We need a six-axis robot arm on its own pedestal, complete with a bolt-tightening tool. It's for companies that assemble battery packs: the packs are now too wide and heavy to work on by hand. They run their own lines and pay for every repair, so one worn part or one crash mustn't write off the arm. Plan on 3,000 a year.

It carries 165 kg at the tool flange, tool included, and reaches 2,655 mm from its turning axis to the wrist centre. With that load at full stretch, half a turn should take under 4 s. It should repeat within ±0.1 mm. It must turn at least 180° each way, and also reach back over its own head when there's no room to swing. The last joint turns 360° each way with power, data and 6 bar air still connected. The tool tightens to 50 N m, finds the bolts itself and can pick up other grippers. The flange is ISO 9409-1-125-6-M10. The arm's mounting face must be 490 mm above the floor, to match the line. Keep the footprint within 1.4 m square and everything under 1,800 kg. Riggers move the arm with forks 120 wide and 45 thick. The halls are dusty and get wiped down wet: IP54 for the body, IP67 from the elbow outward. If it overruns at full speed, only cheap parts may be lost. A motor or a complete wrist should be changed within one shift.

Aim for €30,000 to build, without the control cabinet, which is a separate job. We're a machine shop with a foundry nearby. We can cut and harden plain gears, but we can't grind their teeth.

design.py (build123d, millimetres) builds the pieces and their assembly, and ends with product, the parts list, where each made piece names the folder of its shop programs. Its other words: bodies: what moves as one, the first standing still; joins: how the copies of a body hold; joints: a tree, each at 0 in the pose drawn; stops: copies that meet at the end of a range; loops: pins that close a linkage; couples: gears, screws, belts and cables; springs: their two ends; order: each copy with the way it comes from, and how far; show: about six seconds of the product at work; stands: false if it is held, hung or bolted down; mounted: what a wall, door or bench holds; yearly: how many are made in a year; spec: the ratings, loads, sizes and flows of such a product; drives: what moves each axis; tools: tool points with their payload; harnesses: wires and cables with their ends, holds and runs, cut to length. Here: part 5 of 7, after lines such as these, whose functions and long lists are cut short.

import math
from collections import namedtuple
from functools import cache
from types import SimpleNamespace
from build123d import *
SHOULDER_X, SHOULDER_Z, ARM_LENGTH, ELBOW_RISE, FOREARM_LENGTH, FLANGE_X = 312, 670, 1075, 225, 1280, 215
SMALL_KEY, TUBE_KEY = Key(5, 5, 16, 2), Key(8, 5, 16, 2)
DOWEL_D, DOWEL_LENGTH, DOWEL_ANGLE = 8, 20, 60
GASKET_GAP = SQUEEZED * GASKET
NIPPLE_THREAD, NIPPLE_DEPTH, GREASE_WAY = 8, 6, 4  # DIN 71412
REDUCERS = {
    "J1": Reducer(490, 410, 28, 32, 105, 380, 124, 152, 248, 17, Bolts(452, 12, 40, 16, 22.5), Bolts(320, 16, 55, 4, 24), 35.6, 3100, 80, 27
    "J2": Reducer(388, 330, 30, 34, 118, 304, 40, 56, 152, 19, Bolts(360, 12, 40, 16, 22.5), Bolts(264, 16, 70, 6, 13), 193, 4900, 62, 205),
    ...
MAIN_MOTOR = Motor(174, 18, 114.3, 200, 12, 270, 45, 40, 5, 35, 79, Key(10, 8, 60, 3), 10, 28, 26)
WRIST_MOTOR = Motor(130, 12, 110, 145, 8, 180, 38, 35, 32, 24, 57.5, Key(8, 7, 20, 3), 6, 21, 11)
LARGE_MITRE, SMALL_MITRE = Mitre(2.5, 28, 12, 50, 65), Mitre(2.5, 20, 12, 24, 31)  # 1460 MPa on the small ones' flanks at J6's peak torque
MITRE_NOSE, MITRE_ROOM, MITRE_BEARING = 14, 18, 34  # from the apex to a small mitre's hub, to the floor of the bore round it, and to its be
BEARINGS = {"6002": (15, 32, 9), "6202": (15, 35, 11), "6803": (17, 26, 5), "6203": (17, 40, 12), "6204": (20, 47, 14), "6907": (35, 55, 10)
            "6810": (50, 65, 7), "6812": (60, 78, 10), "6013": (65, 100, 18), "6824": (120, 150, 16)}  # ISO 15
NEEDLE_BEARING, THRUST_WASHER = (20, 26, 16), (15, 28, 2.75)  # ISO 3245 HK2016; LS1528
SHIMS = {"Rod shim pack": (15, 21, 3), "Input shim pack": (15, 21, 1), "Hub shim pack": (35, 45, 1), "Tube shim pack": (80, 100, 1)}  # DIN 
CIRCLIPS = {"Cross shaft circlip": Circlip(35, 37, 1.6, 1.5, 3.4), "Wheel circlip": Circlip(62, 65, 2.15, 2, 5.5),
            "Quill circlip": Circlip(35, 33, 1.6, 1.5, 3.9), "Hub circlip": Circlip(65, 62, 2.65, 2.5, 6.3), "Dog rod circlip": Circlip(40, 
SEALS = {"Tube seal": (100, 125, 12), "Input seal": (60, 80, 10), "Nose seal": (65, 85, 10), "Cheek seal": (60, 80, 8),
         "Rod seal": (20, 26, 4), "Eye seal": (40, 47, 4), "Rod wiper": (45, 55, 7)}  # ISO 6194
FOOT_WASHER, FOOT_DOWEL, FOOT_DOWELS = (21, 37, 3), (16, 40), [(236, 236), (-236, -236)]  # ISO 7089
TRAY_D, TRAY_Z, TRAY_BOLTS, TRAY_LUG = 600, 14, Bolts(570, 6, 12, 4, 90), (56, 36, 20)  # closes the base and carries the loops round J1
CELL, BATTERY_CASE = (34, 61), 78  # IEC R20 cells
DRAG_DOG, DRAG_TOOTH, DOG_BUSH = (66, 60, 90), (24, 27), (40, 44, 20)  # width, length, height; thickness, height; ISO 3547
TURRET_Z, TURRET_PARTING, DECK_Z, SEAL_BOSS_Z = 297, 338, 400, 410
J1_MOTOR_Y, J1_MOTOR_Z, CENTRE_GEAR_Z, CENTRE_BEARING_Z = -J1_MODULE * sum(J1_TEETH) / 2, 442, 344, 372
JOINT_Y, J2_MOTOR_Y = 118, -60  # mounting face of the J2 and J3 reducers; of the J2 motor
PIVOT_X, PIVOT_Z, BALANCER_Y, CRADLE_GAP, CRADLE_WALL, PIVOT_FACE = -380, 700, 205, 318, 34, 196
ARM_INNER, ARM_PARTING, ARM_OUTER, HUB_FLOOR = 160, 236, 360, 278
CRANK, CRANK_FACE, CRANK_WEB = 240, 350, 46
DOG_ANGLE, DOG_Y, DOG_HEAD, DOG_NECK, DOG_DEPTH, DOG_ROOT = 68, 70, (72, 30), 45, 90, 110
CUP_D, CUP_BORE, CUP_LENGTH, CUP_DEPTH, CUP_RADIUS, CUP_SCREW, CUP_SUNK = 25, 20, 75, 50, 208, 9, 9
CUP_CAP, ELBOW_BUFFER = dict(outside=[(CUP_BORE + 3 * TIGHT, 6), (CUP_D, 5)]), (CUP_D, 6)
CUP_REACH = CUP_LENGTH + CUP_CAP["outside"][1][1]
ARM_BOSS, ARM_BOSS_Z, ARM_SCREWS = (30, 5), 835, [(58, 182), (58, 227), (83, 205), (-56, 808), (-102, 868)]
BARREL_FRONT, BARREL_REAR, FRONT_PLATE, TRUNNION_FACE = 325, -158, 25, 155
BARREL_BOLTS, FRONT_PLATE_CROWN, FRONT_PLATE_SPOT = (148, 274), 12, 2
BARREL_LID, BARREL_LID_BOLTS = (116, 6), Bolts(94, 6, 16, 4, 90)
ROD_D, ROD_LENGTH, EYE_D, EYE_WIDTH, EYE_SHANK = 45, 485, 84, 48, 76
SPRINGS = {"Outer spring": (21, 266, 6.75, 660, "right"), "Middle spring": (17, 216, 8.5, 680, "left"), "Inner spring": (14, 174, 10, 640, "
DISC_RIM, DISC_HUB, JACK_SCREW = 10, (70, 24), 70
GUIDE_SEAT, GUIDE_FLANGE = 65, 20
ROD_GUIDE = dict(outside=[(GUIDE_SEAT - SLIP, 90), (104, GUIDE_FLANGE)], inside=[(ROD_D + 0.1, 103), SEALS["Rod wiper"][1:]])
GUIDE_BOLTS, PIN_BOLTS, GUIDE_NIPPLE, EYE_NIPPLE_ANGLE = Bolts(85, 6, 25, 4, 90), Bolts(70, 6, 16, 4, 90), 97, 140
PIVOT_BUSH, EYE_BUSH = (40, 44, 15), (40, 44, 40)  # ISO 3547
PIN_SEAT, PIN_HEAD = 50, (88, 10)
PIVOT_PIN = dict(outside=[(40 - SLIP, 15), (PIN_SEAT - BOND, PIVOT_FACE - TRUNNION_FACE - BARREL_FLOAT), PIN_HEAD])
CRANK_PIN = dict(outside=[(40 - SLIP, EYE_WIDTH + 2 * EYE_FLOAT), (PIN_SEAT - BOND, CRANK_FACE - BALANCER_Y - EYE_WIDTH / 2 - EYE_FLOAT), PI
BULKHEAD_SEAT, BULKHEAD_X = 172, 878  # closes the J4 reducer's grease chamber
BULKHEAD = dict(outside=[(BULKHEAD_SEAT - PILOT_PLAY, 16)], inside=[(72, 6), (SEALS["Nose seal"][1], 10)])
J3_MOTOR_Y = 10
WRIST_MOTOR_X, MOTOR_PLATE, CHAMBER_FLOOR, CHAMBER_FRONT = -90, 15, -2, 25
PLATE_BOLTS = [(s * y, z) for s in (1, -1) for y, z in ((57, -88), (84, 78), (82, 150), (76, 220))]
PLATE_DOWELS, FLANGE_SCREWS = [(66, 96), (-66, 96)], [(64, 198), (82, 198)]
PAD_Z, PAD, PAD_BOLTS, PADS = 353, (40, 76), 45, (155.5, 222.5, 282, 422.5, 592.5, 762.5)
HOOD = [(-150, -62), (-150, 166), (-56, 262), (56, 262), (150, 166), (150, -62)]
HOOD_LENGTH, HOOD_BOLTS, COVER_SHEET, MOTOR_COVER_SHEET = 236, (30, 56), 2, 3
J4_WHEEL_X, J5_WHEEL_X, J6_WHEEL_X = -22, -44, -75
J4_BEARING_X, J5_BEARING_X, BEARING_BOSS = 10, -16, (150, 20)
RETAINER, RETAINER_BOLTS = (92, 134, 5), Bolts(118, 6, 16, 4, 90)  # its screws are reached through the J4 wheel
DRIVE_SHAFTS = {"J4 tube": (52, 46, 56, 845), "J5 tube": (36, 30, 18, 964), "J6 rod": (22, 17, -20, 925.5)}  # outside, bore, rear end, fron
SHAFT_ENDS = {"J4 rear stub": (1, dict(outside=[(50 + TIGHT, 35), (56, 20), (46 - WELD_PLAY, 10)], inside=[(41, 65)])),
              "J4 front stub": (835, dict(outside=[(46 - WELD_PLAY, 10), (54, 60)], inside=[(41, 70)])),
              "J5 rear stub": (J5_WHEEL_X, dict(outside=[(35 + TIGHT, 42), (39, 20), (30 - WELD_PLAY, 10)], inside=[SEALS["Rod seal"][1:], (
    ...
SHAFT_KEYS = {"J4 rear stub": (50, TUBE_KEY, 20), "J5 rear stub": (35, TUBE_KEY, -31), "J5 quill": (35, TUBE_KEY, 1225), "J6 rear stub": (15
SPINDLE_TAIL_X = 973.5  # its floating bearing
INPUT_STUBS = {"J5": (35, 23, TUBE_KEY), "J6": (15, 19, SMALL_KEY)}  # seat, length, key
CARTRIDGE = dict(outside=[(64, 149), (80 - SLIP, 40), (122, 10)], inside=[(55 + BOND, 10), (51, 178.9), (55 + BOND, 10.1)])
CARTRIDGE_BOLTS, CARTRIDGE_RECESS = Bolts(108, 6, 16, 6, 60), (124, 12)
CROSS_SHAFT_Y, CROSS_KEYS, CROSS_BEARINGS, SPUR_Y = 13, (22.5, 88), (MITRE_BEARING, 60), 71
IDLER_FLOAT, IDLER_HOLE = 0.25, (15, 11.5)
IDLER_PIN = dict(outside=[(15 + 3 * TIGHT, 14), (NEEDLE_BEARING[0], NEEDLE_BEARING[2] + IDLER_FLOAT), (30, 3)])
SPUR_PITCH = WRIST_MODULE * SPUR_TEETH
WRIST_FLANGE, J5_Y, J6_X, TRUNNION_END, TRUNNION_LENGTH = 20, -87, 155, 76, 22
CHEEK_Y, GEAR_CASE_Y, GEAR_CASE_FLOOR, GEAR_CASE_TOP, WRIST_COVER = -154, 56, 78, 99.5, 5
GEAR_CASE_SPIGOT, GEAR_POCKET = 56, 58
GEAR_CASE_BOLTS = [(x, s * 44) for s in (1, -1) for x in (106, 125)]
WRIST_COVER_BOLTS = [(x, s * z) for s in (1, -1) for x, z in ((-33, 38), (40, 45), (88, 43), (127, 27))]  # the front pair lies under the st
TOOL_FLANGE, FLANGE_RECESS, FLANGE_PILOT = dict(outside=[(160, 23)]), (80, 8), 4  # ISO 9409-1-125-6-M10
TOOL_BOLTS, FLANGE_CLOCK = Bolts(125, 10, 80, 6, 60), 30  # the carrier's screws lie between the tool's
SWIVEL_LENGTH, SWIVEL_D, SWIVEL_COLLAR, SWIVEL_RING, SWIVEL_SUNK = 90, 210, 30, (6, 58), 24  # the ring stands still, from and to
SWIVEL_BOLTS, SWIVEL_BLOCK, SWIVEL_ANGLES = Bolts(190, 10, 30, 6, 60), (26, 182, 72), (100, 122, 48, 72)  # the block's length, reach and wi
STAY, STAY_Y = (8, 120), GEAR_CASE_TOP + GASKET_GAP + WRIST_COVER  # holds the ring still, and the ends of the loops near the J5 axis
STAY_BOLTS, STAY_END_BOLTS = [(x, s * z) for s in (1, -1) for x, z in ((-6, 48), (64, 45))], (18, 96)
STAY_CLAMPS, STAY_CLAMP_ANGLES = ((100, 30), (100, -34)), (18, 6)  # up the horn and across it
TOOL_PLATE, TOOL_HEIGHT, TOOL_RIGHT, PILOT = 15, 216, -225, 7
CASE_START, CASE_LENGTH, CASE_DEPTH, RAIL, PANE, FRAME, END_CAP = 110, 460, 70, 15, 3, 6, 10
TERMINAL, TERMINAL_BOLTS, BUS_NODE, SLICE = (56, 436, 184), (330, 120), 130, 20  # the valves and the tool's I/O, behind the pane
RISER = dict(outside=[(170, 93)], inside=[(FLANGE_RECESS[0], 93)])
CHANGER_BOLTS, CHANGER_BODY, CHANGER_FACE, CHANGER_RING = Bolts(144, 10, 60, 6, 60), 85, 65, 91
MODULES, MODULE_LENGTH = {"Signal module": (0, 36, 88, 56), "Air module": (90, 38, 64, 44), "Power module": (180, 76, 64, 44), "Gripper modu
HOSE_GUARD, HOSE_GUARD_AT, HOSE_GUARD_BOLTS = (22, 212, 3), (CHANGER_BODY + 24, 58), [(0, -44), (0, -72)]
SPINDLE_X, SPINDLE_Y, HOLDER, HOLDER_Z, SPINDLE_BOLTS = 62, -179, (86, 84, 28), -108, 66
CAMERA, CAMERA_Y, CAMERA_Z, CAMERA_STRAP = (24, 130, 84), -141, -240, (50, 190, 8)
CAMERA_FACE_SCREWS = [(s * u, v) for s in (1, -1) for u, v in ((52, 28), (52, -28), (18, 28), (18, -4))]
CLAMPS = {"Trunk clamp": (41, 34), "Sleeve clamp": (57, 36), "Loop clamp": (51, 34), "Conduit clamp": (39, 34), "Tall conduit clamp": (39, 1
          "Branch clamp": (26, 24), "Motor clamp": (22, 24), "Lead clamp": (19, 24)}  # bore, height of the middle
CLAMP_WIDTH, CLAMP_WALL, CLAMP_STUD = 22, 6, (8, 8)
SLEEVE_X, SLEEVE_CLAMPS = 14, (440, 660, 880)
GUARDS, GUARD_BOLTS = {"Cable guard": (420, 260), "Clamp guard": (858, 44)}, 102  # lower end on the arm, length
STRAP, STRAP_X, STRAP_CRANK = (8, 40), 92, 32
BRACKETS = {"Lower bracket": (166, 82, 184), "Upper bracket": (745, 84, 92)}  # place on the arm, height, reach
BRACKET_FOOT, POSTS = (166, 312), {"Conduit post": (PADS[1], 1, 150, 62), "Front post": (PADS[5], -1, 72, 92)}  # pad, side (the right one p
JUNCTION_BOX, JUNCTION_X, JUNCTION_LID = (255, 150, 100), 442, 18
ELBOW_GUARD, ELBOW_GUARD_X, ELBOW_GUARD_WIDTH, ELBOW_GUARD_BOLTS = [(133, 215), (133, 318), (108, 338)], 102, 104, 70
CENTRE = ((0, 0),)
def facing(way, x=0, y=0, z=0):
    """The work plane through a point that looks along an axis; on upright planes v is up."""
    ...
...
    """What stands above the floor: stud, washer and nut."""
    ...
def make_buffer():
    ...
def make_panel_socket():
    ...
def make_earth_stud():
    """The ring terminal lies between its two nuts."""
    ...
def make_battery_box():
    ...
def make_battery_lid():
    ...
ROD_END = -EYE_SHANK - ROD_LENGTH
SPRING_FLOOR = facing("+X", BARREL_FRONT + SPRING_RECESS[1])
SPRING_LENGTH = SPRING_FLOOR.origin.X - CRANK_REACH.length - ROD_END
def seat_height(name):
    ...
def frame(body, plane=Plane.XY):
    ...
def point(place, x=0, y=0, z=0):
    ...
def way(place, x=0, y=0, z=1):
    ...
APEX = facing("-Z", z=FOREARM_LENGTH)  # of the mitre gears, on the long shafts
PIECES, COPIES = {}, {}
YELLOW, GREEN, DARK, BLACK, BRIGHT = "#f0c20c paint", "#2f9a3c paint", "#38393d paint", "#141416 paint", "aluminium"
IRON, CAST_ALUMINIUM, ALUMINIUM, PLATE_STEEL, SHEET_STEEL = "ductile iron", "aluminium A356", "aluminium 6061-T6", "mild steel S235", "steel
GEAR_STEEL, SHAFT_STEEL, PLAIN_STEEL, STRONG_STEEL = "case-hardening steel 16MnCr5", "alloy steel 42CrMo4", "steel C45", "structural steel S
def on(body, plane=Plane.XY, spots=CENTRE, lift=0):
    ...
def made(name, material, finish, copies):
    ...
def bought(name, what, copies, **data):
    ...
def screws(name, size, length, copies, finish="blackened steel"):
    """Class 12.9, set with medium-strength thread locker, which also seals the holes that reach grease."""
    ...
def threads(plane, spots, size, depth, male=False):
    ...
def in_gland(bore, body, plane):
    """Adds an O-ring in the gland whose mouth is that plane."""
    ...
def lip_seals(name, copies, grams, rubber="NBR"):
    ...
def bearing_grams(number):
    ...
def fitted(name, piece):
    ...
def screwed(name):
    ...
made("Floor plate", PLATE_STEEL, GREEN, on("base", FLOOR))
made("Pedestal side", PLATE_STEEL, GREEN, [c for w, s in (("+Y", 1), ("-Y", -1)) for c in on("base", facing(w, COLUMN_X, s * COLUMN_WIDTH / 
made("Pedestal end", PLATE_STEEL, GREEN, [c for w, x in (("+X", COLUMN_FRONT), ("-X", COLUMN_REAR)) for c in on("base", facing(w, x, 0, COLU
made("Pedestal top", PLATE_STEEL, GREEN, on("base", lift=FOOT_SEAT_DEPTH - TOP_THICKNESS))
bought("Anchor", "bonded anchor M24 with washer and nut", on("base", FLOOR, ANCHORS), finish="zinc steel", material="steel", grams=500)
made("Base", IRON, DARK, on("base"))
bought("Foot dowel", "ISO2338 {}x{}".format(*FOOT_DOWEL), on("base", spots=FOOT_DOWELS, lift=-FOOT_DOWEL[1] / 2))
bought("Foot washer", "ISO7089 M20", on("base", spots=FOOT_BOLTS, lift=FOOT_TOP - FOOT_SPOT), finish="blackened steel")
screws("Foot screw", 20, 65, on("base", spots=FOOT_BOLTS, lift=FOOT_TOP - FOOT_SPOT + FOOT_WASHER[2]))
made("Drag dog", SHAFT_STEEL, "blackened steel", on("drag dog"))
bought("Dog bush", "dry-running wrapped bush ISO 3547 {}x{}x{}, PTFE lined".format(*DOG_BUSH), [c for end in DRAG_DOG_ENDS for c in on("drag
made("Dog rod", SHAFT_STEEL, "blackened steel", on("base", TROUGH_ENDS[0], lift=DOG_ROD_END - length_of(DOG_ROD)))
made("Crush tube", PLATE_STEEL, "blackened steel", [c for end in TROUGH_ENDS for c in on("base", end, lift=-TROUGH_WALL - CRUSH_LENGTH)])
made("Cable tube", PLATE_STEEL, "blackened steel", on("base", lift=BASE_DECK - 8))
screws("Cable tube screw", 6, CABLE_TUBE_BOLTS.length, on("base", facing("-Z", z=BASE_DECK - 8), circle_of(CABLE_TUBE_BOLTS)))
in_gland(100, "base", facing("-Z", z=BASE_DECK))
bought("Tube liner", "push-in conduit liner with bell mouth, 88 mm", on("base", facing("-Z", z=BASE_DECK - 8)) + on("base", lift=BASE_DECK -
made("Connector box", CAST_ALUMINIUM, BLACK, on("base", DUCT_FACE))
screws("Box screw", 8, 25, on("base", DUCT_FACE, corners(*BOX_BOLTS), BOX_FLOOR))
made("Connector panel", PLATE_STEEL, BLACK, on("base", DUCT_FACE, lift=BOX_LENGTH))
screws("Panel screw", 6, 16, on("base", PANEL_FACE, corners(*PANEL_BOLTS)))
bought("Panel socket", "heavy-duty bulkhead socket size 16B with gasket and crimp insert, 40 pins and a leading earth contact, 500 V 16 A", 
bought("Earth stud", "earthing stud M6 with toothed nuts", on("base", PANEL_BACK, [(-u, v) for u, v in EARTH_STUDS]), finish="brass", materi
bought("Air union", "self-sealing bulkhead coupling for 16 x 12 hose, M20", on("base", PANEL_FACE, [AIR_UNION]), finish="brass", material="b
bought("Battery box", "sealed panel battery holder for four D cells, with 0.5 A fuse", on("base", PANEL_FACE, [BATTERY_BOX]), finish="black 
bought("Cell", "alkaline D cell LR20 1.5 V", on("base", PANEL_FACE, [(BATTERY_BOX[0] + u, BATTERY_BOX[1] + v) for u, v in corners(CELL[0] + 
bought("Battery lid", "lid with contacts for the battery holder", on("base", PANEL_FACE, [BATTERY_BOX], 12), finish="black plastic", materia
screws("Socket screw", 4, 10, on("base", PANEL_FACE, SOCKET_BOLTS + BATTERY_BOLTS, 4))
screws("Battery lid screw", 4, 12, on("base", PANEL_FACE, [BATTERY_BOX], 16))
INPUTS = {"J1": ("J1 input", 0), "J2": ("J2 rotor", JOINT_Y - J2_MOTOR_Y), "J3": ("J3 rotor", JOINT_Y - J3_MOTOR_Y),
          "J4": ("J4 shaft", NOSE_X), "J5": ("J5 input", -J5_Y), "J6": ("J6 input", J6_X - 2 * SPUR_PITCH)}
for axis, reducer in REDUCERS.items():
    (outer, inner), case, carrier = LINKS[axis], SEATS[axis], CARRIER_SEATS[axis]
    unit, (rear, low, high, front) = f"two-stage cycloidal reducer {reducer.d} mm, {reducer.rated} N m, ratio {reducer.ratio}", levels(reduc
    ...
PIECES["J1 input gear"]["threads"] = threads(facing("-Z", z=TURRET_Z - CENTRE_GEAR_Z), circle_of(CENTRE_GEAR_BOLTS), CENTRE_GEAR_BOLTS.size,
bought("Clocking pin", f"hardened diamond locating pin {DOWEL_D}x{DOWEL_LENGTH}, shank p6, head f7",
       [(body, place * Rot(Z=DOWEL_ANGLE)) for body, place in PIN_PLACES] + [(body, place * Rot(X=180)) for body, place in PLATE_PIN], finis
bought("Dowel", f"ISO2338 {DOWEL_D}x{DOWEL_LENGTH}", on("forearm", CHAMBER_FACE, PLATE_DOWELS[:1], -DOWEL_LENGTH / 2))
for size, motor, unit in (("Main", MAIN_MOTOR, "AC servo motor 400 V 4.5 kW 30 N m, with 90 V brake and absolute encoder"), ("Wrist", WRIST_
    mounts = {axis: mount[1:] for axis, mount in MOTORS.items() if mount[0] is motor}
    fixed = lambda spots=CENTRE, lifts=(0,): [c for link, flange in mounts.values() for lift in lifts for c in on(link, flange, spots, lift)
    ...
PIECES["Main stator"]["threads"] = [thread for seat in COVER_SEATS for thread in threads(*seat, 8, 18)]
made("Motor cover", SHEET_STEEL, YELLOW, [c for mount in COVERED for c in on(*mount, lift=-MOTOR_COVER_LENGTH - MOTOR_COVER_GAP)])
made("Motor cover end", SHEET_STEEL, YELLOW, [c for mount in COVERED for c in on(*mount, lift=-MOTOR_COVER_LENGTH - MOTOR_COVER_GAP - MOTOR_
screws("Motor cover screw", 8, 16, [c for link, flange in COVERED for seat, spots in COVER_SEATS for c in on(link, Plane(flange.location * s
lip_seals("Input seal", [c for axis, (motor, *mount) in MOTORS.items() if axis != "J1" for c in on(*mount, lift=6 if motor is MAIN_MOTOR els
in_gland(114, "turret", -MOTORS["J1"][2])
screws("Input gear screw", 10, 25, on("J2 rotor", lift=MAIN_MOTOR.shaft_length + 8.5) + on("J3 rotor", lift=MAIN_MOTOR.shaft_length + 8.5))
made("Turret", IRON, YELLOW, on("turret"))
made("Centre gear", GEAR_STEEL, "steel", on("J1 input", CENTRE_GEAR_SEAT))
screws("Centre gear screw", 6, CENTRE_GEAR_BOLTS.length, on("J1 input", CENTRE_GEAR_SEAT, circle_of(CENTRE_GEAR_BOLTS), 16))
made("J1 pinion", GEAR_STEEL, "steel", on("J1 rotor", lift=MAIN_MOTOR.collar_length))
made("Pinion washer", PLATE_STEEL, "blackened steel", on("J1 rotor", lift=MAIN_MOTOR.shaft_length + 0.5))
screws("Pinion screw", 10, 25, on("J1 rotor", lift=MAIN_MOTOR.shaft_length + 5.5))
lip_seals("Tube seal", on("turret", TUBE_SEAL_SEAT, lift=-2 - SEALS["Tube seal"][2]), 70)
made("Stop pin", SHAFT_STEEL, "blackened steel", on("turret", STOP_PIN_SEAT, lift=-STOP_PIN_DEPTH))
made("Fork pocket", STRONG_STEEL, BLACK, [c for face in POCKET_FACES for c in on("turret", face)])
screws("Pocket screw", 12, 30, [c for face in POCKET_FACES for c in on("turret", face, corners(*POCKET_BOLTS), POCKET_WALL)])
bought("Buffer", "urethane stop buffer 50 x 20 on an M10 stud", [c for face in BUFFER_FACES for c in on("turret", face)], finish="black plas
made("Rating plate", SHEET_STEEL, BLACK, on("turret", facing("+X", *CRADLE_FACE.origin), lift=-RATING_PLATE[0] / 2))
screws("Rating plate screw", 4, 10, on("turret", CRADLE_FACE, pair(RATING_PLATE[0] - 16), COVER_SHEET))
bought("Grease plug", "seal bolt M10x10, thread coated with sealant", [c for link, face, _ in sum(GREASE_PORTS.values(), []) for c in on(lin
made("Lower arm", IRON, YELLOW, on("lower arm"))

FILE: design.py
made("Stop dog", STRONG_STEEL, YELLOW, on("lower arm", DOG_SEAT, lift=-DOG_DEPTH))
made("Crush cup", PLATE_STEEL, "blackened steel", [c for tail in CUP_TAILS for c in on("lower arm", tail)])
screws("Cup screw", 6, 25, [c for seat in CUP_SEATS for c in on("lower arm", seat, [(CUP_SCREW, 0)], CUP_D - CUP_SUNK)])
made("Cup cap", PLATE_STEEL, "blackened steel", [c for tail in CUP_TAILS for c in on("lower arm", tail, lift=CUP_REACH - length_of(CUP_CAP))])
bought("Elbow buffer", "urethane buffer disc {} x {}".format(*ELBOW_BUFFER), [c for tail in CUP_TAILS for c in on("lower arm", tail, lift=CUP_REACH)], finish="black plastic", material="TPU", grams=4)
for name, (z, _) in GUARDS.items():
    made(name, SHEET_STEEL, YELLOW, on("lower arm", facing("+Z", SLEEVE_X, ARM_OUTER, z)))
screws("Guard screw", 6, 10, on("lower arm", ARM_FACE, GUARD_SPOTS, COVER_SHEET))
screws("Arm screw", 6, 8, on("lower arm", ARM_FACE, ARM_SCREWS) + on("forearm", FLANGE_FRONT, FLANGE_SCREWS))
made("Bracket foot", PLATE_STEEL, BLACK, on("lower arm", ARM_FACE, [(-STRAP_X, sum(BRACKET_FOOT) / 2)]))
for name, lift in (("Lower bracket", STRAP[0]), ("Upper bracket", 0)):
    z, height, reach = BRACKETS[name]
    made(name, PLATE_STEEL, BLACK, on("lower arm", facing("+Z", STRAP_X, ARM_OUTER + lift, z - STRAP[1] / 2)))
screws("Long bracket screw", 10, 30, on("lower arm", ARM_FACE, [(-STRAP_X, BRACKET_FOOT[0])], 2 * STRAP[0]), "zinc steel")
screws("Bracket screw", 10, 20, on("lower arm", ARM_FACE, [(-STRAP_X, BRACKET_FOOT[1]), (-STRAP_X, BRACKETS["Upper bracket"][0])], STRAP[0]), "zinc steel")

# balancer
BARREL_MOUTH, BARREL_BACK, CRANK_PIN_END = facing("+X", BARREL_FRONT), facing("-X", BARREL_REAR), facing("-Y", -CRANK, CRANK_FACE - length_of(CRANK_PIN))
made("Balancer barrel", IRON, YELLOW, on("barrel"))
made("Balancer front plate", IRON, YELLOW, on("barrel", BARREL_MOUTH))
screws("Front plate screw", 16, 50, on("barrel", BARREL_MOUTH, corners(*BARREL_BOLTS), FRONT_PLATE - FRONT_PLATE_SPOT))
made("Rod guide", "phosphor bronze", "bronze", on("barrel", BARREL_MOUTH, lift=FRONT_PLATE - ROD_GUIDE["outside"][0][1]))
screws("Guide screw", 6, GUIDE_BOLTS.length, on("barrel", BARREL_MOUTH, circle_of(GUIDE_BOLTS), FRONT_PLATE + GUIDE_FLANGE - GUIDE_BOLTS.size))
lip_seals("Rod wiper", on("barrel", BARREL_MOUTH, lift=FRONT_PLATE + GUIDE_FLANGE - SEALS["Rod wiper"][2]), 8)
made("Spring seat", PLAIN_STEEL, "blackened steel", on("barrel", -SPRING_FLOOR))
made("Balancer lid", PLATE_STEEL, YELLOW, on("barrel", BARREL_BACK))
screws("Balancer lid screw", 6, BARREL_LID_BOLTS.length, on("barrel", BARREL_BACK, circle_of(BARREL_LID_BOLTS), BARREL_LID[1]))
made("Balancer rod", "hardened shaft steel", "steel", on("rod", facing("+X", ROD_END)))
made("Rod eye", IRON, YELLOW, on("rod", facing("-Y")))
bought("Rod stud", "ROD M20x60", on("rod", facing("+X", 30 - EYE_SHANK)))  # set with high-strength thread locker
made("Spring disc", PLAIN_STEEL, "blackened steel", on("rod", facing("+X", ROD_END - DISC_RIM)))
bought("Spring disc washer", "ISO7089 M20", on("rod", facing("-X", ROD_END - DISC_RIM)), finish="blackened steel")
screws("Spring disc screw", 20, JACK_SCREW, on("rod", facing("-X", ROD_END - DISC_RIM), lift=FOOT_WASHER[2]))
for name in SPRINGS:
    made(name, "spring steel 54SiCr6", "steel", on("barrel", SPRING_FLOOR, lift=seat_height(name) - SPRING_LENGTH))
bought("Pivot bush", "wrapped plain bush ISO 3547 40x44x15", [c for w, s in (("+Y", 1), ("-Y", -1)) for c in on("barrel", facing(w, y=s * TRUNNION_FACE), lift=-PIVOT_BUSH[2])], finish="bronze", material="bronze", grams=30)
bought("Eye bush", "wrapped plain bush ISO 3547 40x44x40 with grease hole", on("rod", Plane(facing("-Y").location * Rot(Z=EYE_NIPPLE_ANGLE)), lift=-EYE_BUSH[2] / 2), finish="bronze", material="bronze", grams=85)
lip_seals("Eye seal", [c for w in ("+Y", "-Y") for c in on("rod", facing(w), lift=EYE_BUSH[2] / 2)], 4)
for w, s in (("+Y", 1), ("-Y", -1)):  # dust rings between the trunnions and the cradle
    in_gland(PIN_SEAT, "barrel", facing(w, y=s * CRADLE_GAP / 2))
made("Pivot pin", SHAFT_STEEL, "blackened steel", [c for face in PIVOT_FACES for c in on("turret", face, lift=PIN_HEAD[1] - length_of(PIVOT_PIN))])
screws("Pivot pin screw", 6, PIN_BOLTS.length, [c for face in PIVOT_FACES for c in on("turret", face, circle_of(PIN_BOLTS), 4)])
NIPPLE_SEATS = {"Pivot pin": Plane.XY.offset(length_of(PIVOT_PIN)), "Rod eye": EYE_NIPPLE, "Rod guide": GUIDE_NIPPLE_SEAT}
bought("Grease nipple", "grease nipple DIN 71412 A M8", [(body, place * seat.location) for name, seat in NIPPLE_SEATS.items() for body, place in COPIES[name]],
       finish="zinc steel", material="steel", grams=5, threads=threads(Plane.XY, CENTRE, NIPPLE_THREAD, NIPPLE_DEPTH, True))
made("Crank pin", SHAFT_STEEL, "blackened steel", on("lower arm", CRANK_SEAT, lift=PIN_HEAD[1] - length_of(CRANK_PIN)))
screws("Crank pin screw", 6, PIN_BOLTS.length, on("lower arm", CRANK_SEAT, circle_of(PIN_BOLTS), 4))
made("Keeper washer", PLATE_STEEL, "blackened steel", on("lower arm", CRANK_PIN_END, lift=-PIN_HEAD[1]))
screws("Keeper screw", 10, 20, on("lower arm", CRANK_PIN_END, lift=5 - PIN_HEAD[1]))

# forearm
HOOD_SIDES = [facing(w, WRIST_MOTOR_X + MOTOR_PLATE / 2, s * (HOOD[-1][0] + COVER_SHEET / 2), ELBOW_RISE) for w, s in (("+Y", 1), ("-Y", -1))]
WRIST_AXES, PINION_END = ("J4", "J5", "J6"), WRIST_MOTOR.shaft_length + 0.5
made("Forearm", CAST_ALUMINIUM, YELLOW, on("forearm"))
screws("Blanking screw", 10, 16, [c for hole in PAD_HOLES[:4] for c in on(*hole)] + [c for face in BOSS_FACES[1:] for c in on("forearm", face)])
made("Nose bulkhead", ALUMINIUM, BRIGHT, on("forearm", facing("+X", BULKHEAD_X, 0, ELBOW_RISE)))
lip_seals("Nose seal", on("forearm", facing("+X", BULKHEAD_X + BULKHEAD["inside"][0][1], 0, ELBOW_RISE)), 28)
made("Motor plate", ALUMINIUM, YELLOW, on("forearm", CHAMBER_FACE))
screws("Motor plate screw", 8, 30, on("forearm", CHAMBER_FACE, PLATE_BOLTS, MOTOR_PLATE))
made("Seal sleeve", PLAIN_STEEL, "steel", [c for axis in WRIST_AXES for c in on(f"{axis} rotor", lift=5)])
made("Motor hood", SHEET_STEEL, YELLOW, on("forearm", CHAMBER_FACE))
made("Motor hood back", SHEET_STEEL, YELLOW, on("forearm", CHAMBER_FACE, lift=HOOD_LENGTH))
screws("Hood screw", 5, 12, [c for side in HOOD_SIDES for c in on("forearm", side, [(0, v) for v in HOOD_BOLTS])])
made("Elbow guard", SHEET_STEEL, YELLOW, on("forearm", facing("+X", ELBOW_GUARD_X)))
screws("Elbow guard screw", 6, 12, on("forearm", ELBOW_GUARD_FACE, pair(ELBOW_GUARD_BOLTS), COVER_SHEET))
made("J4 pinion", GEAR_STEEL, "steel", on("J4 rotor", lift=WRIST_MOTOR.collar_length))
made("Wrist pinion", GEAR_STEEL, "steel", on("J5 rotor", facing("-Z", z=PINION_END)) + on("J6 rotor", lift=WRIST_MOTOR.collar_length))
made("Wrist pinion washer", PLATE_STEEL, "blackened steel", [c for axis in WRIST_AXES for c in on(f"{axis} rotor", lift=PINION_END)])
screws("Wrist pinion screw", 6, 16, [c for axis in WRIST_AXES for c in on(f"{axis} rotor", lift=PINION_END + 3)])
for axis, x in (("J4", J4_WHEEL_X), ("J5", J5_WHEEL_X), ("J6", J6_WHEEL_X)):
    made(f"{axis} wheel", GEAR_STEEL, "steel", on(f"{axis} shaft", lift=x))

for name in DRIVE_SHAFTS:
    made(name, STRONG_STEEL, "steel", on(f"{name[:2]} shaft"))
for name, (rear, _) in SHAFT_ENDS.items():
    made(name, SHAFT_STEEL, "steel", on(f"{name[:2]} shaft", lift=rear))
lip_seals("Rod seal", on("J5 shaft", facing("-Z", z=J5_WHEEL_X + SEALS["Rod seal"][2])), 2)
made("Bearing retainer", PLATE_STEEL, "blackened steel", on("forearm", RETAINER_SEAT))
screws("Retainer screw", RETAINER_BOLTS.size, RETAINER_BOLTS.length, on("forearm", RETAINER_SEAT, circle_of(RETAINER_BOLTS), RETAINER[2]))
CROSS_SHAFTS = ("rear cross shaft", "front cross shaft")
# key: its body, seat, size and middle
KEYS = {**{name: (f"{name[:2]} shaft", *key) for name, key in SHAFT_KEYS.items()},
        **{f"{axis} input": (f"{axis} input", d, key, INPUTS[axis][1] + input_key(axis)) for axis, (d, _, key) in INPUT_STUBS.items()},
        **{f"{body} {hub}": (body, BEARINGS["6202"][0], SMALL_KEY, y) for body in CROSS_SHAFTS for hub, y in zip(("mitre", "spur"), CROSS_KEYS)}}
KEY_COPIES = {}
for name, what, size, grams in (("Tube key", "parallel key, low form, DIN 6885-3 8x5x16", TUBE_KEY, 4), ("Small key", "parallel key DIN 6885 5x5x16", SMALL_KEY, 2)):
    places = {seat: on(body, spots=[(d / 2, 0)], lift=z)[0] for seat, (body, d, key, z) in KEYS.items() if key is size}
    bought(name, what, list(places.values()), finish="steel", material="steel", grams=grams)
    KEY_COPIES |= {seat: f"{name}-{k}" for k, seat in enumerate(places, 1)}

# wrist
GEAR_CASE_FACE, WRIST_IDLER_SEAT = facing("+Y", y=GEAR_CASE_TOP), facing("+Y", SPUR_PITCH, GEAR_CASE_FLOOR)
CARTRIDGE_FACE, IDLER_LIFT = facing("-X", -LARGE_MITRE.back - length_of(CARTRIDGE)), THRUST_WASHER[2] + IDLER_FLOAT / 2
IDLER_SEATS = [("tilt", WRIST_IDLER_SEAT), ("forearm", IDLER_SEAT)]
made("Wrist body", IRON, YELLOW, on("wrist"))
made("Bearing cartridge", PLAIN_STEEL, "steel", on("wrist", CARTRIDGE_FACE, lift=-length_of(CARTRIDGE)))
screws("Cartridge screw", CARTRIDGE_BOLTS.size, CARTRIDGE_BOLTS.length, on("wrist", CARTRIDGE_FACE, circle_of(CARTRIDGE_BOLTS), -CARTRIDGE_BOLTS.size))
bought("Large mitre gear", "straight mitre gear, case hardened and lapped, module 2.5, 28 teeth", on("J5 shaft", APEX) + on("J5 input"), finish="steel", material="steel", grams=380)
bought("Small mitre gear", "straight mitre gear, case hardened and lapped, module 2.5, 20 teeth", on("J6 shaft", APEX) + on(CROSS_SHAFTS[0]) + on(CROSS_SHAFTS[1]) + on("J6 input"), finish="steel", material="steel", grams=125)
SHIM_PLACES = {"Rod shim pack": on("J6 shaft", APEX, lift=SMALL_MITRE.back) + [c for body in CROSS_SHAFTS for c in on(body, lift=SMALL_MITRE.back)],
               "Input shim pack": on("J6 input", lift=SMALL_MITRE.back), "Hub shim pack": on("J5 input", lift=LARGE_MITRE.back), "Tube shim pack": on("wrist", CARTRIDGE_SEAT)}
for name, (bore, outside, width) in SHIMS.items():
    bought(name, f"shim rings DIN 988 {bore}x{outside}, stacked to {width} mm", SHIM_PLACES[name], finish="steel", material="steel", grams=round((outside ** 2 - bore ** 2) * width / 162))
CIRCLIP_PLACES = {"Cross shaft circlip": on("wrist", facing("+Y", y=SPUR_Y)) + on("tilt", facing("+Y", 2 * SPUR_PITCH, SPUR_Y)), "Wheel circlip": on("J4 shaft", facing("-Z", z=J5_BEARING_X)),
                  "Quill circlip": on("J5 shaft", APEX, lift=-CARTRIDGE_FACE.origin.X), "Hub circlip": on("J4 shaft", lift=J4_BEARING_X + BEARINGS["6013"][2]),
                  "Dog rod circlip": [c for end in TROUGH_ENDS for c in on("base", end)]}
for name, clip in CIRCLIPS.items():
    bought(name, f"circlip DIN {472 if clip.groove > clip.seat else 471} {clip.seat}x{clip.thickness}", CIRCLIP_PLACES[name], finish="blackened steel", material="spring steel",
           flexible=True, grams=round(clip.seat * clip.width * clip.thickness / 44))
made("Cross shaft", SHAFT_STEEL, "steel", [c for body in CROSS_SHAFTS for c in on(body, lift=CROSS_SHAFT_Y)])
made("Wrist spur", GEAR_STEEL, "steel", [c for body in CROSS_SHAFTS for c in on(body, lift=SPUR_Y)])
made("Wrist idler", GEAR_STEEL, "steel", on("idler", lift=GEAR_CASE_FLOOR + IDLER_LIFT) + on("J4 idler", facing("-Z"), lift=IDLER_LIFT))
bought("Needle bearing", "drawn cup needle roller bearing HK2016, 20x26x16", COPIES["Wrist idler"], finish="steel", material="steel", grams=19)
bought("Thrust washer", "hardened bearing washer LS1528, 15x28x2.75", [c for seat in IDLER_SEATS for c in on(*seat)], finish="steel", material="steel", grams=9)
made("Idler pin", GEAR_STEEL, "steel", [c for seat in IDLER_SEATS for c in on(*seat, lift=THRUST_WASHER[2] - IDLER_PIN["outside"][0][1])])
screws("Idler screw", 8, 55, on("forearm", IDLER_SEAT, lift=THRUST_WASHER[2] + length_of(IDLER_PIN) - IDLER_PIN["outside"][0][1]))
made("Tilt housing", IRON, YELLOW, on("tilt"))
made("Gear case", IRON, YELLOW, on("tilt"))
in_gland(GEAR_CASE_SPIGOT, "tilt", GEAR_CASE_SEAT)
screws("Gear case screw", 8, 35, on("tilt", GEAR_CASE_FACE, [(-x, z) for x, z in GEAR_CASE_BOLTS], -20))
lip_seals("Cheek seal", on("tilt", facing("+Y", y=GEAR_CASE_Y + 2)), 18)
made("Wrist cover gasket", "rubber NBR", "black rubber", on("tilt", facing("-Y", y=GEAR_CASE_TOP + GASKET_GAP)))
made("Wrist cover", ALUMINIUM, YELLOW, on("tilt", facing("-Y", y=GEAR_CASE_TOP + GASKET_GAP + WRIST_COVER)))
screws("Wrist cover screw", 5, 16, on("tilt", GEAR_CASE_FACE, [(-x, z) for x, z in WRIST_COVER_BOLTS], GASKET_GAP + WRIST_COVER))

# ball bearings: the bodies of the inner and outer ring, and the place on the inner ring's body
RACES = {"6824": [("J1 input", "turret", facing("-Z", z=TURRET_Z - CENTRE_BEARING_Z))],
         "6013": [("J4 shaft", "forearm", Plane.XY.offset(J4_BEARING_X))],
         "6007": [("J5 shaft", "J4 shaft", Plane.XY.offset(J5_BEARING_X))],
         "6002": [("J6 shaft", "forearm", Plane.XY.offset(SHAFT_ENDS["J6 rear stub"][0]))],
         "6907": [("J5 shaft", "wrist", APEX.offset(LARGE_MITRE.back + z)) for z in (length_of(CARTRIDGE) - BEARINGS["6907"][2], 0)],
         "6803": [("J6 shaft", "J5 shaft", Plane.XY.offset(SPINDLE_TAIL_X))],
         "6812": [("wrist", "tilt", facing("+Y", y=TRUNNION_END - 10))],
         "6202": [("J6 shaft", "J5 shaft", APEX.offset(MITRE_BEARING)), *[(body, link, Plane.XY.offset(y)) for body, link in zip(CROSS_SHAFTS, ("wrist", "tilt")) for y in CROSS_BEARINGS]]}
# Only the inner rings are pressed: the 6202 loses 9 of its 11 to 25 um of C3 clearance, the 6013 on its shrunk hub 17 of 23 to 43.
SEALED = ("6013", "6007", "6907", "6803")  # these keep the grease out of the long tubes
for number, places in RACES.items():
    bore, outside, width = BEARINGS[number]
    unit = f"deep groove ball bearing {number}{'-2RS' * (number in SEALED)} C3, {bore}x{outside}x{width}"
    grams = bearing_grams(number)
    bought(f"Bearing {number} inner ring", unit, [(inner, frame(inner, plane)) for inner, _, plane in places], finish="steel", material="steel", grams=round(0.3 * grams))
    bought(f"Bearing {number} outer ring", unit, [(outer, frame(inner, plane)) for inner, outer, plane in places], finish="steel", material="steel", grams=round(0.7 * grams))

# swivel and tool
FLANGE_FACE, TOOL_FACE, TOOL_BACK = facing("+X"), facing("+X", SWIVEL_LENGTH), facing("-X", SWIVEL_LENGTH)
CHANGER_SEAT = TOOL_FACE.offset(TOOL_PLATE + length_of(RISER))
HOLDER_SEAT = facing("+Z", SWIVEL_LENGTH + SPINDLE_X, SPINDLE_Y, HOLDER_Z)
STRAP_FACE = facing("+X", SWIVEL_LENGTH + TOOL_PLATE + HOLDER[0], SPINDLE_Y, HOLDER_Z + HOLDER[2] - CAMERA_STRAP[1] / 2)
STRAP_SPOTS = corners(32, CAMERA_STRAP[1] - 28)
CAMERA_SPOT = (CAMERA_Y - SPINDLE_Y, CAMERA_Z - STRAP_FACE.origin.Z)
CAMERA_BOLTS = [(u - CAMERA_SPOT[0], v - CAMERA_SPOT[1]) for u, v in STRAP_SPOTS[2:]]
CASE_ENDS = {name: Plane((SWIVEL_LENGTH + TOOL_PLATE + CASE_DEPTH / 2, y, 0), x_dir=(0, 0, side), z_dir=(0, side, 0)) for name, y, side in (("Outer case end", CASE_END, 1), ("Inner case end", CASE_START, -1))}
SWIVEL = "robot swivel ISO 9409-1-125, 250 kg: rotary union for air to 10 bar, slip rings for 4 x 10 A at 400 V and 16 x 2 A in screened pairs"
made("Tool flange", PLAIN_STEEL, "blackened steel", on("flange", FLANGE_FACE, lift=-length_of(TOOL_FLANGE)))
bought("Tool dowel", "ISO2338 10x24", on("flange", FLANGE_FACE, TOOL_DOWEL, -10) + on("flange", TOOL_FACE, TOOL_DOWEL, -10))
bought("Swivel ring", SWIVEL, on("tilt", facing("+Z", FLANGE_X)), finish=BLACK, material="aluminium", grams=2600, threads=threads(facing("+Y", STAY_END_BOLTS[0], STAY_Y), pair(STAY_END_BOLTS[1], True), 8, 16))
bought("Swivel rotor", SWIVEL, on("flange"), finish=BLACK, material="aluminium", grams=5800, threads=threads(TOOL_FACE, circle_of(SWIVEL_BOLTS), SWIVEL_BOLTS.size, 20))
screws("Swivel screw", 10, TOOL_BOLTS.length, on("flange", TOOL_FACE, TOOL_SPOTS, -SWIVEL_SUNK))
made("Swivel stay", PLATE_STEEL, BLACK, on("tilt", lift=-STAY[1] / 2))
screws("Stay screw", 8, 25, on("tilt", facing("+Y", y=STAY_Y), [(-x, z) for x, z in STAY_BOLTS], STAY[0]))
screws("Stay end screw", 8, 20, on("tilt", STAY_END, pair(STAY_END_BOLTS[1], True), STAY[0]))
made("Tool plate", ALUMINIUM, BRIGHT, on("flange", TOOL_FACE))
made("Centring ring", PLAIN_STEEL, "blackened steel", on("flange", TOOL_FACE, lift=-PILOT))
screws("Tool screw", 10, SWIVEL_BOLTS.length, on("flange", TOOL_FACE, circle_of(SWIVEL_BOLTS), TOOL_PLATE))
bought("Valve terminal", "fieldbus valve terminal 24 V 30 W, with 5/2 valves, I/O slices and a PoE port", on("flange", TOOL_FACE, [(CASE_Y, 0)], TOOL_PLATE), finish="#3d323c plastic", material="PA6-GF30", grams=3200,
       threads=threads(facing("-Z"), corners(*TERMINAL_BOLTS), 8, 18))
for name, (_, z) in zip(("Top rail", "Bottom rail"), pair(TOOL_HEIGHT - RAIL, True)):
    made(name, ALUMINIUM, BRIGHT, on("flange", TOOL_FACE, [(CASE_START, z)], TOOL_PLATE))
for (name, end), finish in zip(CASE_ENDS.items(), (BLACK, BRIGHT)):
    made(name, ALUMINIUM, finish, on("flange", end))
screws("Case end screw", 5, 16, [c for end in CASE_ENDS.values() for c in on("flange", end, pair(TOOL_HEIGHT - RAIL), END_CAP)])
made("Window pane", "acrylic", "clear", on("flange", TOOL_FACE, [(CASE_Y, 0)], TOOL_PLATE + CASE_DEPTH))
made("Window frame", ALUMINIUM, BRIGHT, on("flange", TOOL_FACE, [(CASE_Y, 0)], TOOL_PLATE + CASE_DEPTH + PANE))
screws("Frame screw", 6, 90, on("flange", TOOL_FACE, RAIL_SPOTS, TOOL_PLATE + CASE_DEPTH + PANE + FRAME), "zinc steel")
made("Changer riser", ALUMINIUM, DARK, on("flange", TOOL_FACE, lift=TOOL_PLATE))
screws("Riser screw", 10, 30, on("flange", TOOL_BACK, TOOL_SPOTS))  # their heads stand in the swivel's counterbores
bought("Tool changer", "pneumatic tool changer, master plate, 200 kg", on("flange", CHANGER_SEAT), finish=BRIGHT, material="aluminium", grams=4600,
       threads=[thread for name, (*_, pitch) in MODULES.items() for thread in threads(MODULE_SEATS[name], pair(pitch), 6, 14)])
screws("Changer screw", 10, CHANGER_BOLTS.length, on("flange", CHANGER_SEAT, CHANGER_SPOTS, 45))
for (name, seat), what, finish, grams in zip(MODULE_SEATS.items(), ("lock sensors and signal pins, 24 V", "lock and release ports", "spare contact block with its cap", "two air ports for grippers"), (BLACK, BRIGHT, BRIGHT, BRIGHT), (320, 350, 520, 350)):
    bought(name, f"tool changer module: {what}", on("flange", Plane(CHANGER_SEAT.location * seat.location)), finish=finish, material="aluminium", grams=grams)
PIECES["Signal module"]["threads"] = threads(facing("+Y", 0, MODULE_LENGTH / 2), GUARD_HOLES, 4, 10)
screws("Module screw", 6, 30, [c for name, (*_, pitch) in MODULES.items() for c in on("flange", Plane(CHANGER_SEAT.location * MODULE_SEATS[name].location), pair(pitch), 20)])
made("Hose guard", ALUMINIUM, BRIGHT, on("flange", CHANGER_SEAT, [HOSE_GUARD_AT], CHANGER_FACE))
screws("Hose guard screw", 4, 10, on("flange", CHANGER_SEAT, [(HOSE_GUARD_AT[0] + u, HOSE_GUARD_AT[1] + v) for u, v in HOSE_GUARD_BOLTS], CHANGER_FACE + HOSE_GUARD[2]))
made("Spindle holder", ALUMINIUM, BRIGHT, on("flange", HOLDER_SEAT))
screws("Tool unit screw", 8, 30, on("flange", TOOL_BACK, [(-u, v) for u, v in HOLDER_SPOTS + TERMINAL_SPOTS]))
bought("Nutrunner", "straight electric nutrunner spindle 50 N m, with resolver and torque transducer", on("flange", HOLDER_SEAT, lift=HOLDER[2]), finish="blackened steel", material="steel", grams=4200)
screws("Nutrunner screw", 6, 20, on("flange", HOLDER_SEAT, pair(SPINDLE_BOLTS, True), HOLDER[2] + 10))
made("Camera strap", ALUMINIUM, BRIGHT, on("flange", STRAP_FACE))
bought("Camera", "3D camera, gigabit Ethernet with PoE, 48 V 8 W", on("flange", STRAP_FACE, [CAMERA_SPOT], CAMERA_STRAP[2]), finish="white paint", material="aluminium", grams=450, threads=threads(facing("-Z"), [(u, -v) for u, v in CAMERA_BOLTS], 6, 18) + threads(Plane.XY.offset(CAMERA[0]), CAMERA_FACE_SCREWS, 4, 10))
screws("Camera face screw", 4, 8, on("flange", Plane(STRAP_FACE.location * Pos(*CAMERA_SPOT)), CAMERA_FACE_SCREWS, CAMERA_STRAP[2] + CAMERA[0]), "zinc steel")
screws("Strap screw", 6, 20, on("flange", STRAP_FACE, STRAP_SPOTS[:2], CAMERA_STRAP[2]))
screws("Camera screw", 6, 20, on("flange", facing("-X", *STRAP_FACE.origin), STRAP_SPOTS[2:]))

# dress pack, clamps and the tray under the loops round J1
made("Base tray", SHEET_STEEL, BLACK, on("base", facing("-Z", z=TRAY_Z)))
screws("Tray screw", 6, TRAY_BOLTS.length, on("base", facing("-Z", z=TRAY_Z), circle_of(TRAY_BOLTS), COVER_SHEET))
bought("Junction box", "junction box IP67 255 x 150 x 100, with fieldbus sockets and an air union in each end", on("forearm", PAD_FACE, [(JUNCTION_X, 0)]), finish="#a9a8a2 paint", material="aluminium", grams=2300)
screws("Junction box screw", 10, 16, on("forearm", PAD_FACE, [(x, v) for x in (PADS[2], PADS[4]) for _, v in pair(PAD_BOLTS, True)], 4))
for name, (x, side, *_) in POSTS.items():
    made(name, PLATE_STEEL, BLACK, on("forearm", facing("+Y" if side > 0 else "-Y", x, side * (PAD_BOLTS - STRAP[1]) / 2, PAD_Z)))
screws("Post screw", 10, 25, on("forearm", PAD_FACE, [(x, side * PAD_BOLTS / 2) for x, side, *_ in POSTS.values()], STRAP[0]))

CLIPS = {**HOLDS,
         "lower bracket": ("Conduit clamp", "lower arm", facing("+Y", STRAP_X - BRACKETS["Lower bracket"][2], ARM_OUTER + STRAP[0] + BRACKETS["Lower bracket"][1], BRACKETS["Lower bracket"][0]), 95),
         "upper bracket": ("Conduit clamp", "lower arm", facing("+Y", STRAP_X - BRACKETS["Upper bracket"][2], ARM_OUTER + BRACKETS["Upper bracket"][1], BRACKETS["Upper bracket"][0]), 85),
         **{name: ("Conduit clamp", "forearm", facing("+Z", x + side * reach, side * PAD_BOLTS / 2, PAD_Z + height), angle)
            for name, angle, (x, side, height, reach) in zip(("post", "front post"), (-5, 22), POSTS.values())},
         **{name: (kind, "tilt", Plane(HORN.location * Pos(*spot, STAY[0] / 2)), 180 - angle)
            for name, kind, spot, angle in zip(("stay", "stay sleeve"), ("Conduit clamp", "Loop clamp"), STAY_CLAMPS, STAY_CLAMP_ANGLES)}}
CLAMPED = {}
for kind, (bore, height) in CLAMPS.items():
    places = {name: (link, frame(link, face) * Rot(Z=angle)) for name, (which, link, face, angle) in CLIPS.items() if which == kind}
    bought(kind, f"hinged cable clamp {bore} mm with rubber liner, on an M8 stud", list(places.values()), finish="black plastic", material="PA6", grams=bore, threads=threads(Plane.XY, CENTRE, *CLAMP_STUD, True))
    CLAMPED |= {name: {"by": f"{kind}-{k}", "at": point(place, z=height), "along": way(place, 1, 0, 0)} for k, (name, (_, place)) in enumerate(places.items(), 1)}

if __name__ == "__main__":
    assembly = Compound(children=[
        *fitted("Floor plate", make_floor_plate()),  # Floor plate
        *fitted("Pedestal side", make_pedestal_side()),  # Pedestal side
        *fitted("Pedestal end", make_pedestal_end()),  # Pedestal end
        *fitted("Pedestal top", make_pedestal_top()),  # Pedestal top
        *fitted("Anchor", make_anchor()),  # Anchor
        *fitted("Base", make_base()),  # Base
        *fitted("Foot dowel", make_pin(*FOOT_DOWEL)),  # Foot dowel
        *fitted("Foot washer", make_ring(*FOOT_WASHER)),  # Foot washer
        *screwed("Foot screw"),  # Foot screw
        *fitted("Drag dog", make_drag_dog()),  # Drag dog
        *fitted("Dog bush", make_bush(*DOG_BUSH)),  # Dog bush
        *fitted("Dog rod", make_dog_rod()),  # Dog rod
        *fitted("Dog rod circlip", make_circlip("Dog rod circlip")),  # Dog rod circlip
        *fitted("Crush tube", make_crush_tube()),  # Crush tube
        *fitted("Cable tube", make_cable_tube()),  # Cable tube
        *screwed("Cable tube screw"),  # Cable tube screw
        *fitted("Tube liner", make_tube_liner()),  # Tube liner
        *fitted("Connector box", make_connector_box()),  # Connector box
        *screwed("Box screw"),  # Box screw
        *fitted("Connector panel", make_connector_panel()),  # Connector panel
        *screwed("Panel screw"),  # Panel screw
        *fitted("Panel socket", make_panel_socket()),  # Panel socket
        *fitted("Earth stud", make_earth_stud()),  # Earth stud
        *fitted("Air union", make_air_union()),  # Air union
        *fitted("Battery box", make_battery_box()),  # Battery box
        *fitted("Cell", make_stud(*CELL)),  # Cell
        *fitted("Battery lid", make_battery_lid()),  # Battery lid
        *screwed("Socket screw"),  # Socket screw
        *screwed("Battery lid screw"),  # Battery lid screw
        *fitted("J1 reducer case", make_reducer_case(REDUCERS["J1"])),  # J1 reducer case
        *fitted("J1 reducer carrier", make_reducer_carrier(REDUCERS["J1"])),  # J1 reducer carrier
        *fitted("J1 cycloid disc", make_cycloid_disc(REDUCERS["J1"])),  # J1 cycloid disc
        *fitted("J1 crankshaft", make_crankshaft(REDUCERS["J1"])),  # J1 crankshaft
        *fitted("J1 main bearing", make_main_bearing(REDUCERS["J1"])),  # J1 main bearing
        *fitted("J1 output seal", make_output_seal(REDUCERS["J1"])),  # J1 output seal
        *fitted("J1 input gear", make_j1_input()),  # J1 input gear
        *fitted("J1 input inner ring", make_inner_ring("6824")),  # J1 input inner ring
        *fitted("J1 input outer ring", make_outer_ring("6824")),  # J1 input outer ring
        *screwed("J1 case screw"),  # J1 case screw
        *screwed("J1 carrier screw"),  # J1 carrier screw
        *fitted("J2 reducer case", make_reducer_case(REDUCERS["J2"])),  # J2 reducer case
        *fitted("J2 reducer carrier", make_reducer_carrier(REDUCERS["J2"])),  # J2 reducer carrier
        *fitted("J2 cycloid disc", make_cycloid_disc(REDUCERS["J2"])),  # J2 cycloid disc
        *fitted("J2 crankshaft", make_crankshaft(REDUCERS["J2"])),  # J2 crankshaft
        *fitted("J2 main bearing", make_main_bearing(REDUCERS["J2"])),  # J2 main bearing
        *fitted("J2 output seal", make_output_seal(REDUCERS["J2"])),  # J2 output seal
        *fitted("J2 input gear", make_motor_input(REDUCERS["J2"], J2_MOTOR_Y)),  # J2 input gear
        *screwed("J2 case screw"),  # J2 case screw
        *screwed("J2 carrier screw"),  # J2 carrier screw
        *fitted("J3 reducer case", make_reducer_case(REDUCERS["J3"])),  # J3 reducer case
        *fitted("J3 reducer carrier", make_reducer_carrier(REDUCERS["J3"])),  # J3 reducer carrier
        *fitted("J3 cycloid disc", make_cycloid_disc(REDUCERS["J3"])),  # J3 cycloid disc
        *fitted("J3 crankshaft", make_crankshaft(REDUCERS["J3"])),  # J3 crankshaft
        *fitted("J3 main bearing", make_main_bearing(REDUCERS["J3"])),  # J3 main bearing
        *fitted("J3 output seal", make_output_seal(REDUCERS["J3"])),  # J3 output seal
        *fitted("J3 input gear", make_motor_input(REDUCERS["J3"], J3_MOTOR_Y)),  # J3 input gear
        *screwed("J3 case screw"),  # J3 case screw
        *screwed("J3 carrier screw"),  # J3 carrier screw
        *fitted("J4 reducer case", make_reducer_case(REDUCERS["J4"])),  # J4 reducer case
        *fitted("J4 reducer carrier", make_reducer_carrier(REDUCERS["J4"])),  # J4 reducer carrier
        *fitted("J4 cycloid disc", make_cycloid_disc(REDUCERS["J4"])),  # J4 cycloid disc
        *fitted("J4 crankshaft", make_crankshaft(REDUCERS["J4"])),  # J4 crankshaft
        *fitted("J4 main bearing", make_main_bearing(REDUCERS["J4"])),  # J4 main bearing
        *fitted("J4 output seal", make_output_seal(REDUCERS["J4"])),  # J4 output seal
        *fitted("J4 input gear", make_j4_input()),  # J4 input gear
        *fitted("J4 input bearing", make_input_bearing(REDUCERS["J4"])),  # J4 input bearing
        *screwed("J4 case screw"),  # J4 case screw
        *screwed("J4 carrier screw"),  # J4 carrier screw
        *fitted("J5 reducer case", make_reducer_case(REDUCERS["J5"])),  # J5 reducer case
        *fitted("J5 reducer carrier", make_reducer_carrier(REDUCERS["J5"])),  # J5 reducer carrier
        *fitted("J5 cycloid disc", make_cycloid_disc(REDUCERS["J5"])),  # J5 cycloid disc
        *fitted("J5 crankshaft", make_crankshaft(REDUCERS["J5"])),  # J5 crankshaft
        *fitted("J5 main bearing", make_main_bearing(REDUCERS["J5"])),  # J5 main bearing
        *fitted("J5 output seal", make_output_seal(REDUCERS["J5"])),  # J5 output seal
        *fitted("J5 input gear", make_shaft_input("J5")),  # J5 input gear
        *fitted("J5 input bearing", make_input_bearing(REDUCERS["J5"])),  # J5 input bearing
        *screwed("J5 case screw"),  # J5 case screw
        *screwed("J5 carrier screw"),  # J5 carrier screw
        *fitted("J6 reducer case", make_reducer_case(REDUCERS["J6"])),  # J6 reducer case
        *fitted("J6 reducer carrier", make_reducer_carrier(REDUCERS["J6"])),  # J6 reducer carrier
        *fitted("J6 cycloid disc", make_cycloid_disc(REDUCERS["J6"])),  # J6 cycloid disc
        *fitted("J6 crankshaft", make_crankshaft(REDUCERS["J6"])),  # J6 crankshaft
        *fitted("J6 main bearing", make_main_bearing(REDUCERS["J6"])),  # J6 main bearing
        *fitted("J6 output seal", make_output_seal(REDUCERS["J6"])),  # J6 output seal
        *fitted("J6 input gear", make_shaft_input("J6")),  # J6 input gear
        *fitted("J6 input bearing", make_input_bearing(REDUCERS["J6"])),  # J6 input bearing
        *screwed("J6 case screw"),  # J6 case screw
        *screwed("J6 carrier screw"),  # J6 carrier screw
        *fitted("Clocking pin", make_clocking_pin()),  # Clocking pin
        *fitted("Dowel", make_pin(DOWEL_D, DOWEL_LENGTH)),  # Dowel
        *fitted("O-ring 410", make_o_ring(410)),  # O-ring 410
        *fitted("O-ring 330", make_o_ring(330)),  # O-ring 330
        *fitted("O-ring 300", make_o_ring(300)),  # O-ring 300
        *fitted("O-ring 275", make_o_ring(275)),  # O-ring 275
        *fitted("O-ring 205", make_o_ring(205)),  # O-ring 205
        *fitted("O-ring 196", make_o_ring(196)),  # O-ring 196
        *fitted("O-ring 170", make_o_ring(170)),  # O-ring 170
        *fitted("O-ring 148", make_o_ring(148)),  # O-ring 148
        *fitted("O-ring 130", make_o_ring(130)),  # O-ring 130
        *fitted("O-ring 114", make_o_ring(114)),  # O-ring 114
        *fitted("O-ring 100", make_o_ring(100)),  # O-ring 100
        *fitted("O-ring 60", make_o_ring(60)),  # O-ring 60
        *fitted("O-ring 56", make_o_ring(56)),  # O-ring 56
        *fitted("O-ring 50", make_o_ring(50)),  # O-ring 50
        *fitted("Main stator", make_stator(MAIN_MOTOR)),  # Main stator
        *fitted("Main rotor", make_rotor(MAIN_MOTOR)),  # Main rotor
        *fitted("Main motor bearing", make_motor_bearing(MAIN_MOTOR)),  # Main motor bearing
        *fitted("Main brake", make_brake(MAIN_MOTOR)),  # Main brake
        *fitted("Main encoder board", make_encoder_board(MAIN_MOTOR)),  # Main encoder board
        *fitted("Main encoder cap", make_encoder_cap(MAIN_MOTOR)),  # Main encoder cap
        *screwed("Main motor screw"),  # Main motor screw
        *fitted("Wrist stator", make_stator(WRIST_MOTOR)),  # Wrist stator
        *fitted("Wrist rotor", make_rotor(WRIST_MOTOR)),  # Wrist rotor
        *fitted("Wrist motor bearing", make_motor_bearing(WRIST_MOTOR)),  # Wrist motor bearing
        *fitted("Wrist brake", make_brake(WRIST_MOTOR)),  # Wrist brake
        *fitted("Wrist encoder board", make_encoder_board(WRIST_MOTOR)),  # Wrist encoder board
        *fitted("Wrist encoder cap", make_encoder_cap(WRIST_MOTOR)),  # Wrist encoder cap
        *screwed("Wrist motor screw"),  # Wrist motor screw
        *fitted("Motor cover", make_motor_cover()),  # Motor cover
        *fitted("Motor cover end", make_motor_cover_end()),  # Motor cover end
        *screwed("Motor cover screw"),  # Motor cover screw
        *fitted("Input seal", make_seal(*SEALS["Input seal"])),  # Input seal
        *screwed("Input gear screw"),  # Input gear screw
        *fitted("Turret", make_turret()),  # Turret
        *fitted("Centre gear", make_centre_gear()),  # Centre gear
        *screwed("Centre gear screw"),  # Centre gear screw
        *fitted("J1 pinion", make_j1_pinion()),  # J1 pinion
        *fitted("Pinion washer", make_pinion_washer()),  # Pinion washer
        *screwed("Pinion screw"),  # Pinion screw
        *fitted("Tube seal", make_seal(*SEALS["Tube seal"])),  # Tube seal
        *fitted("Stop pin", make_stop_pin()),  # Stop pin
        *fitted("Fork pocket", make_fork_pocket()),  # Fork pocket
        *screwed("Pocket screw"),  # Pocket screw
        *fitted("Buffer", make_buffer()),  # Buffer
        *fitted("Rating plate", make_rating_plate()),  # Rating plate
        *screwed("Rating plate screw"),  # Rating plate screw
        *fitted("Grease plug", make_screw(10, 10)),  # Grease plug
        *fitted("Lower arm", make_lower_arm()),  # Lower arm
        *fitted("Stop dog", make_stop_dog()),  # Stop dog
        *fitted("Crush cup", make_crush_cup()),  # Crush cup
        *screwed("Cup screw"),  # Cup screw
        *fitted("Cup cap", make_cup_cap()),  # Cup cap
        *fitted("Elbow buffer", make_elbow_buffer()),  # Elbow buffer
        *fitted("Cable guard", make_cable_guard()),  # Cable guard
        *fitted("Clamp guard", make_clamp_guard()),  # Clamp guard
        *screwed("Guard screw"),  # Guard screw
        *screwed("Arm screw"),  # Arm screw
        *fitted("Bracket foot", make_bracket_foot()),  # Bracket foot
        *fitted("Lower bracket", make_lower_bracket()),  # Lower bracket
        *fitted("Upper bracket", make_upper_bracket()),  # Upper bracket
        *screwed("Long bracket screw"),  # Long bracket screw
        *screwed("Bracket screw"),  # Bracket screw
        *fitted("Balancer barrel", make_balancer_barrel()),  # Balancer barrel
        *fitted("Balancer front plate", make_balancer_front_plate()),  # Balancer front plate
        *screwed("Front plate screw"),  # Front plate screw
        *fitted("Rod guide", make_rod_guide()),  # Rod guide
        *screwed("Guide screw"),  # Guide screw
        *fitted("Rod wiper", make_seal(*SEALS["Rod wiper"])),  # Rod wiper
        *fitted("Spring seat", make_spring_seat()),  # Spring seat
        *fitted("Balancer lid", make_balancer_lid()),  # Balancer lid
        *screwed("Balancer lid screw"),  # Balancer lid screw
        *fitted("Balancer rod", make_balancer_rod()),  # Balancer rod
        *fitted("Rod eye", make_rod_eye()),  # Rod eye
        *fitted("Rod stud", make_stud(20, 60)),  # Rod stud
        *fitted("Spring disc", make_spring_disc()),  # Spring disc
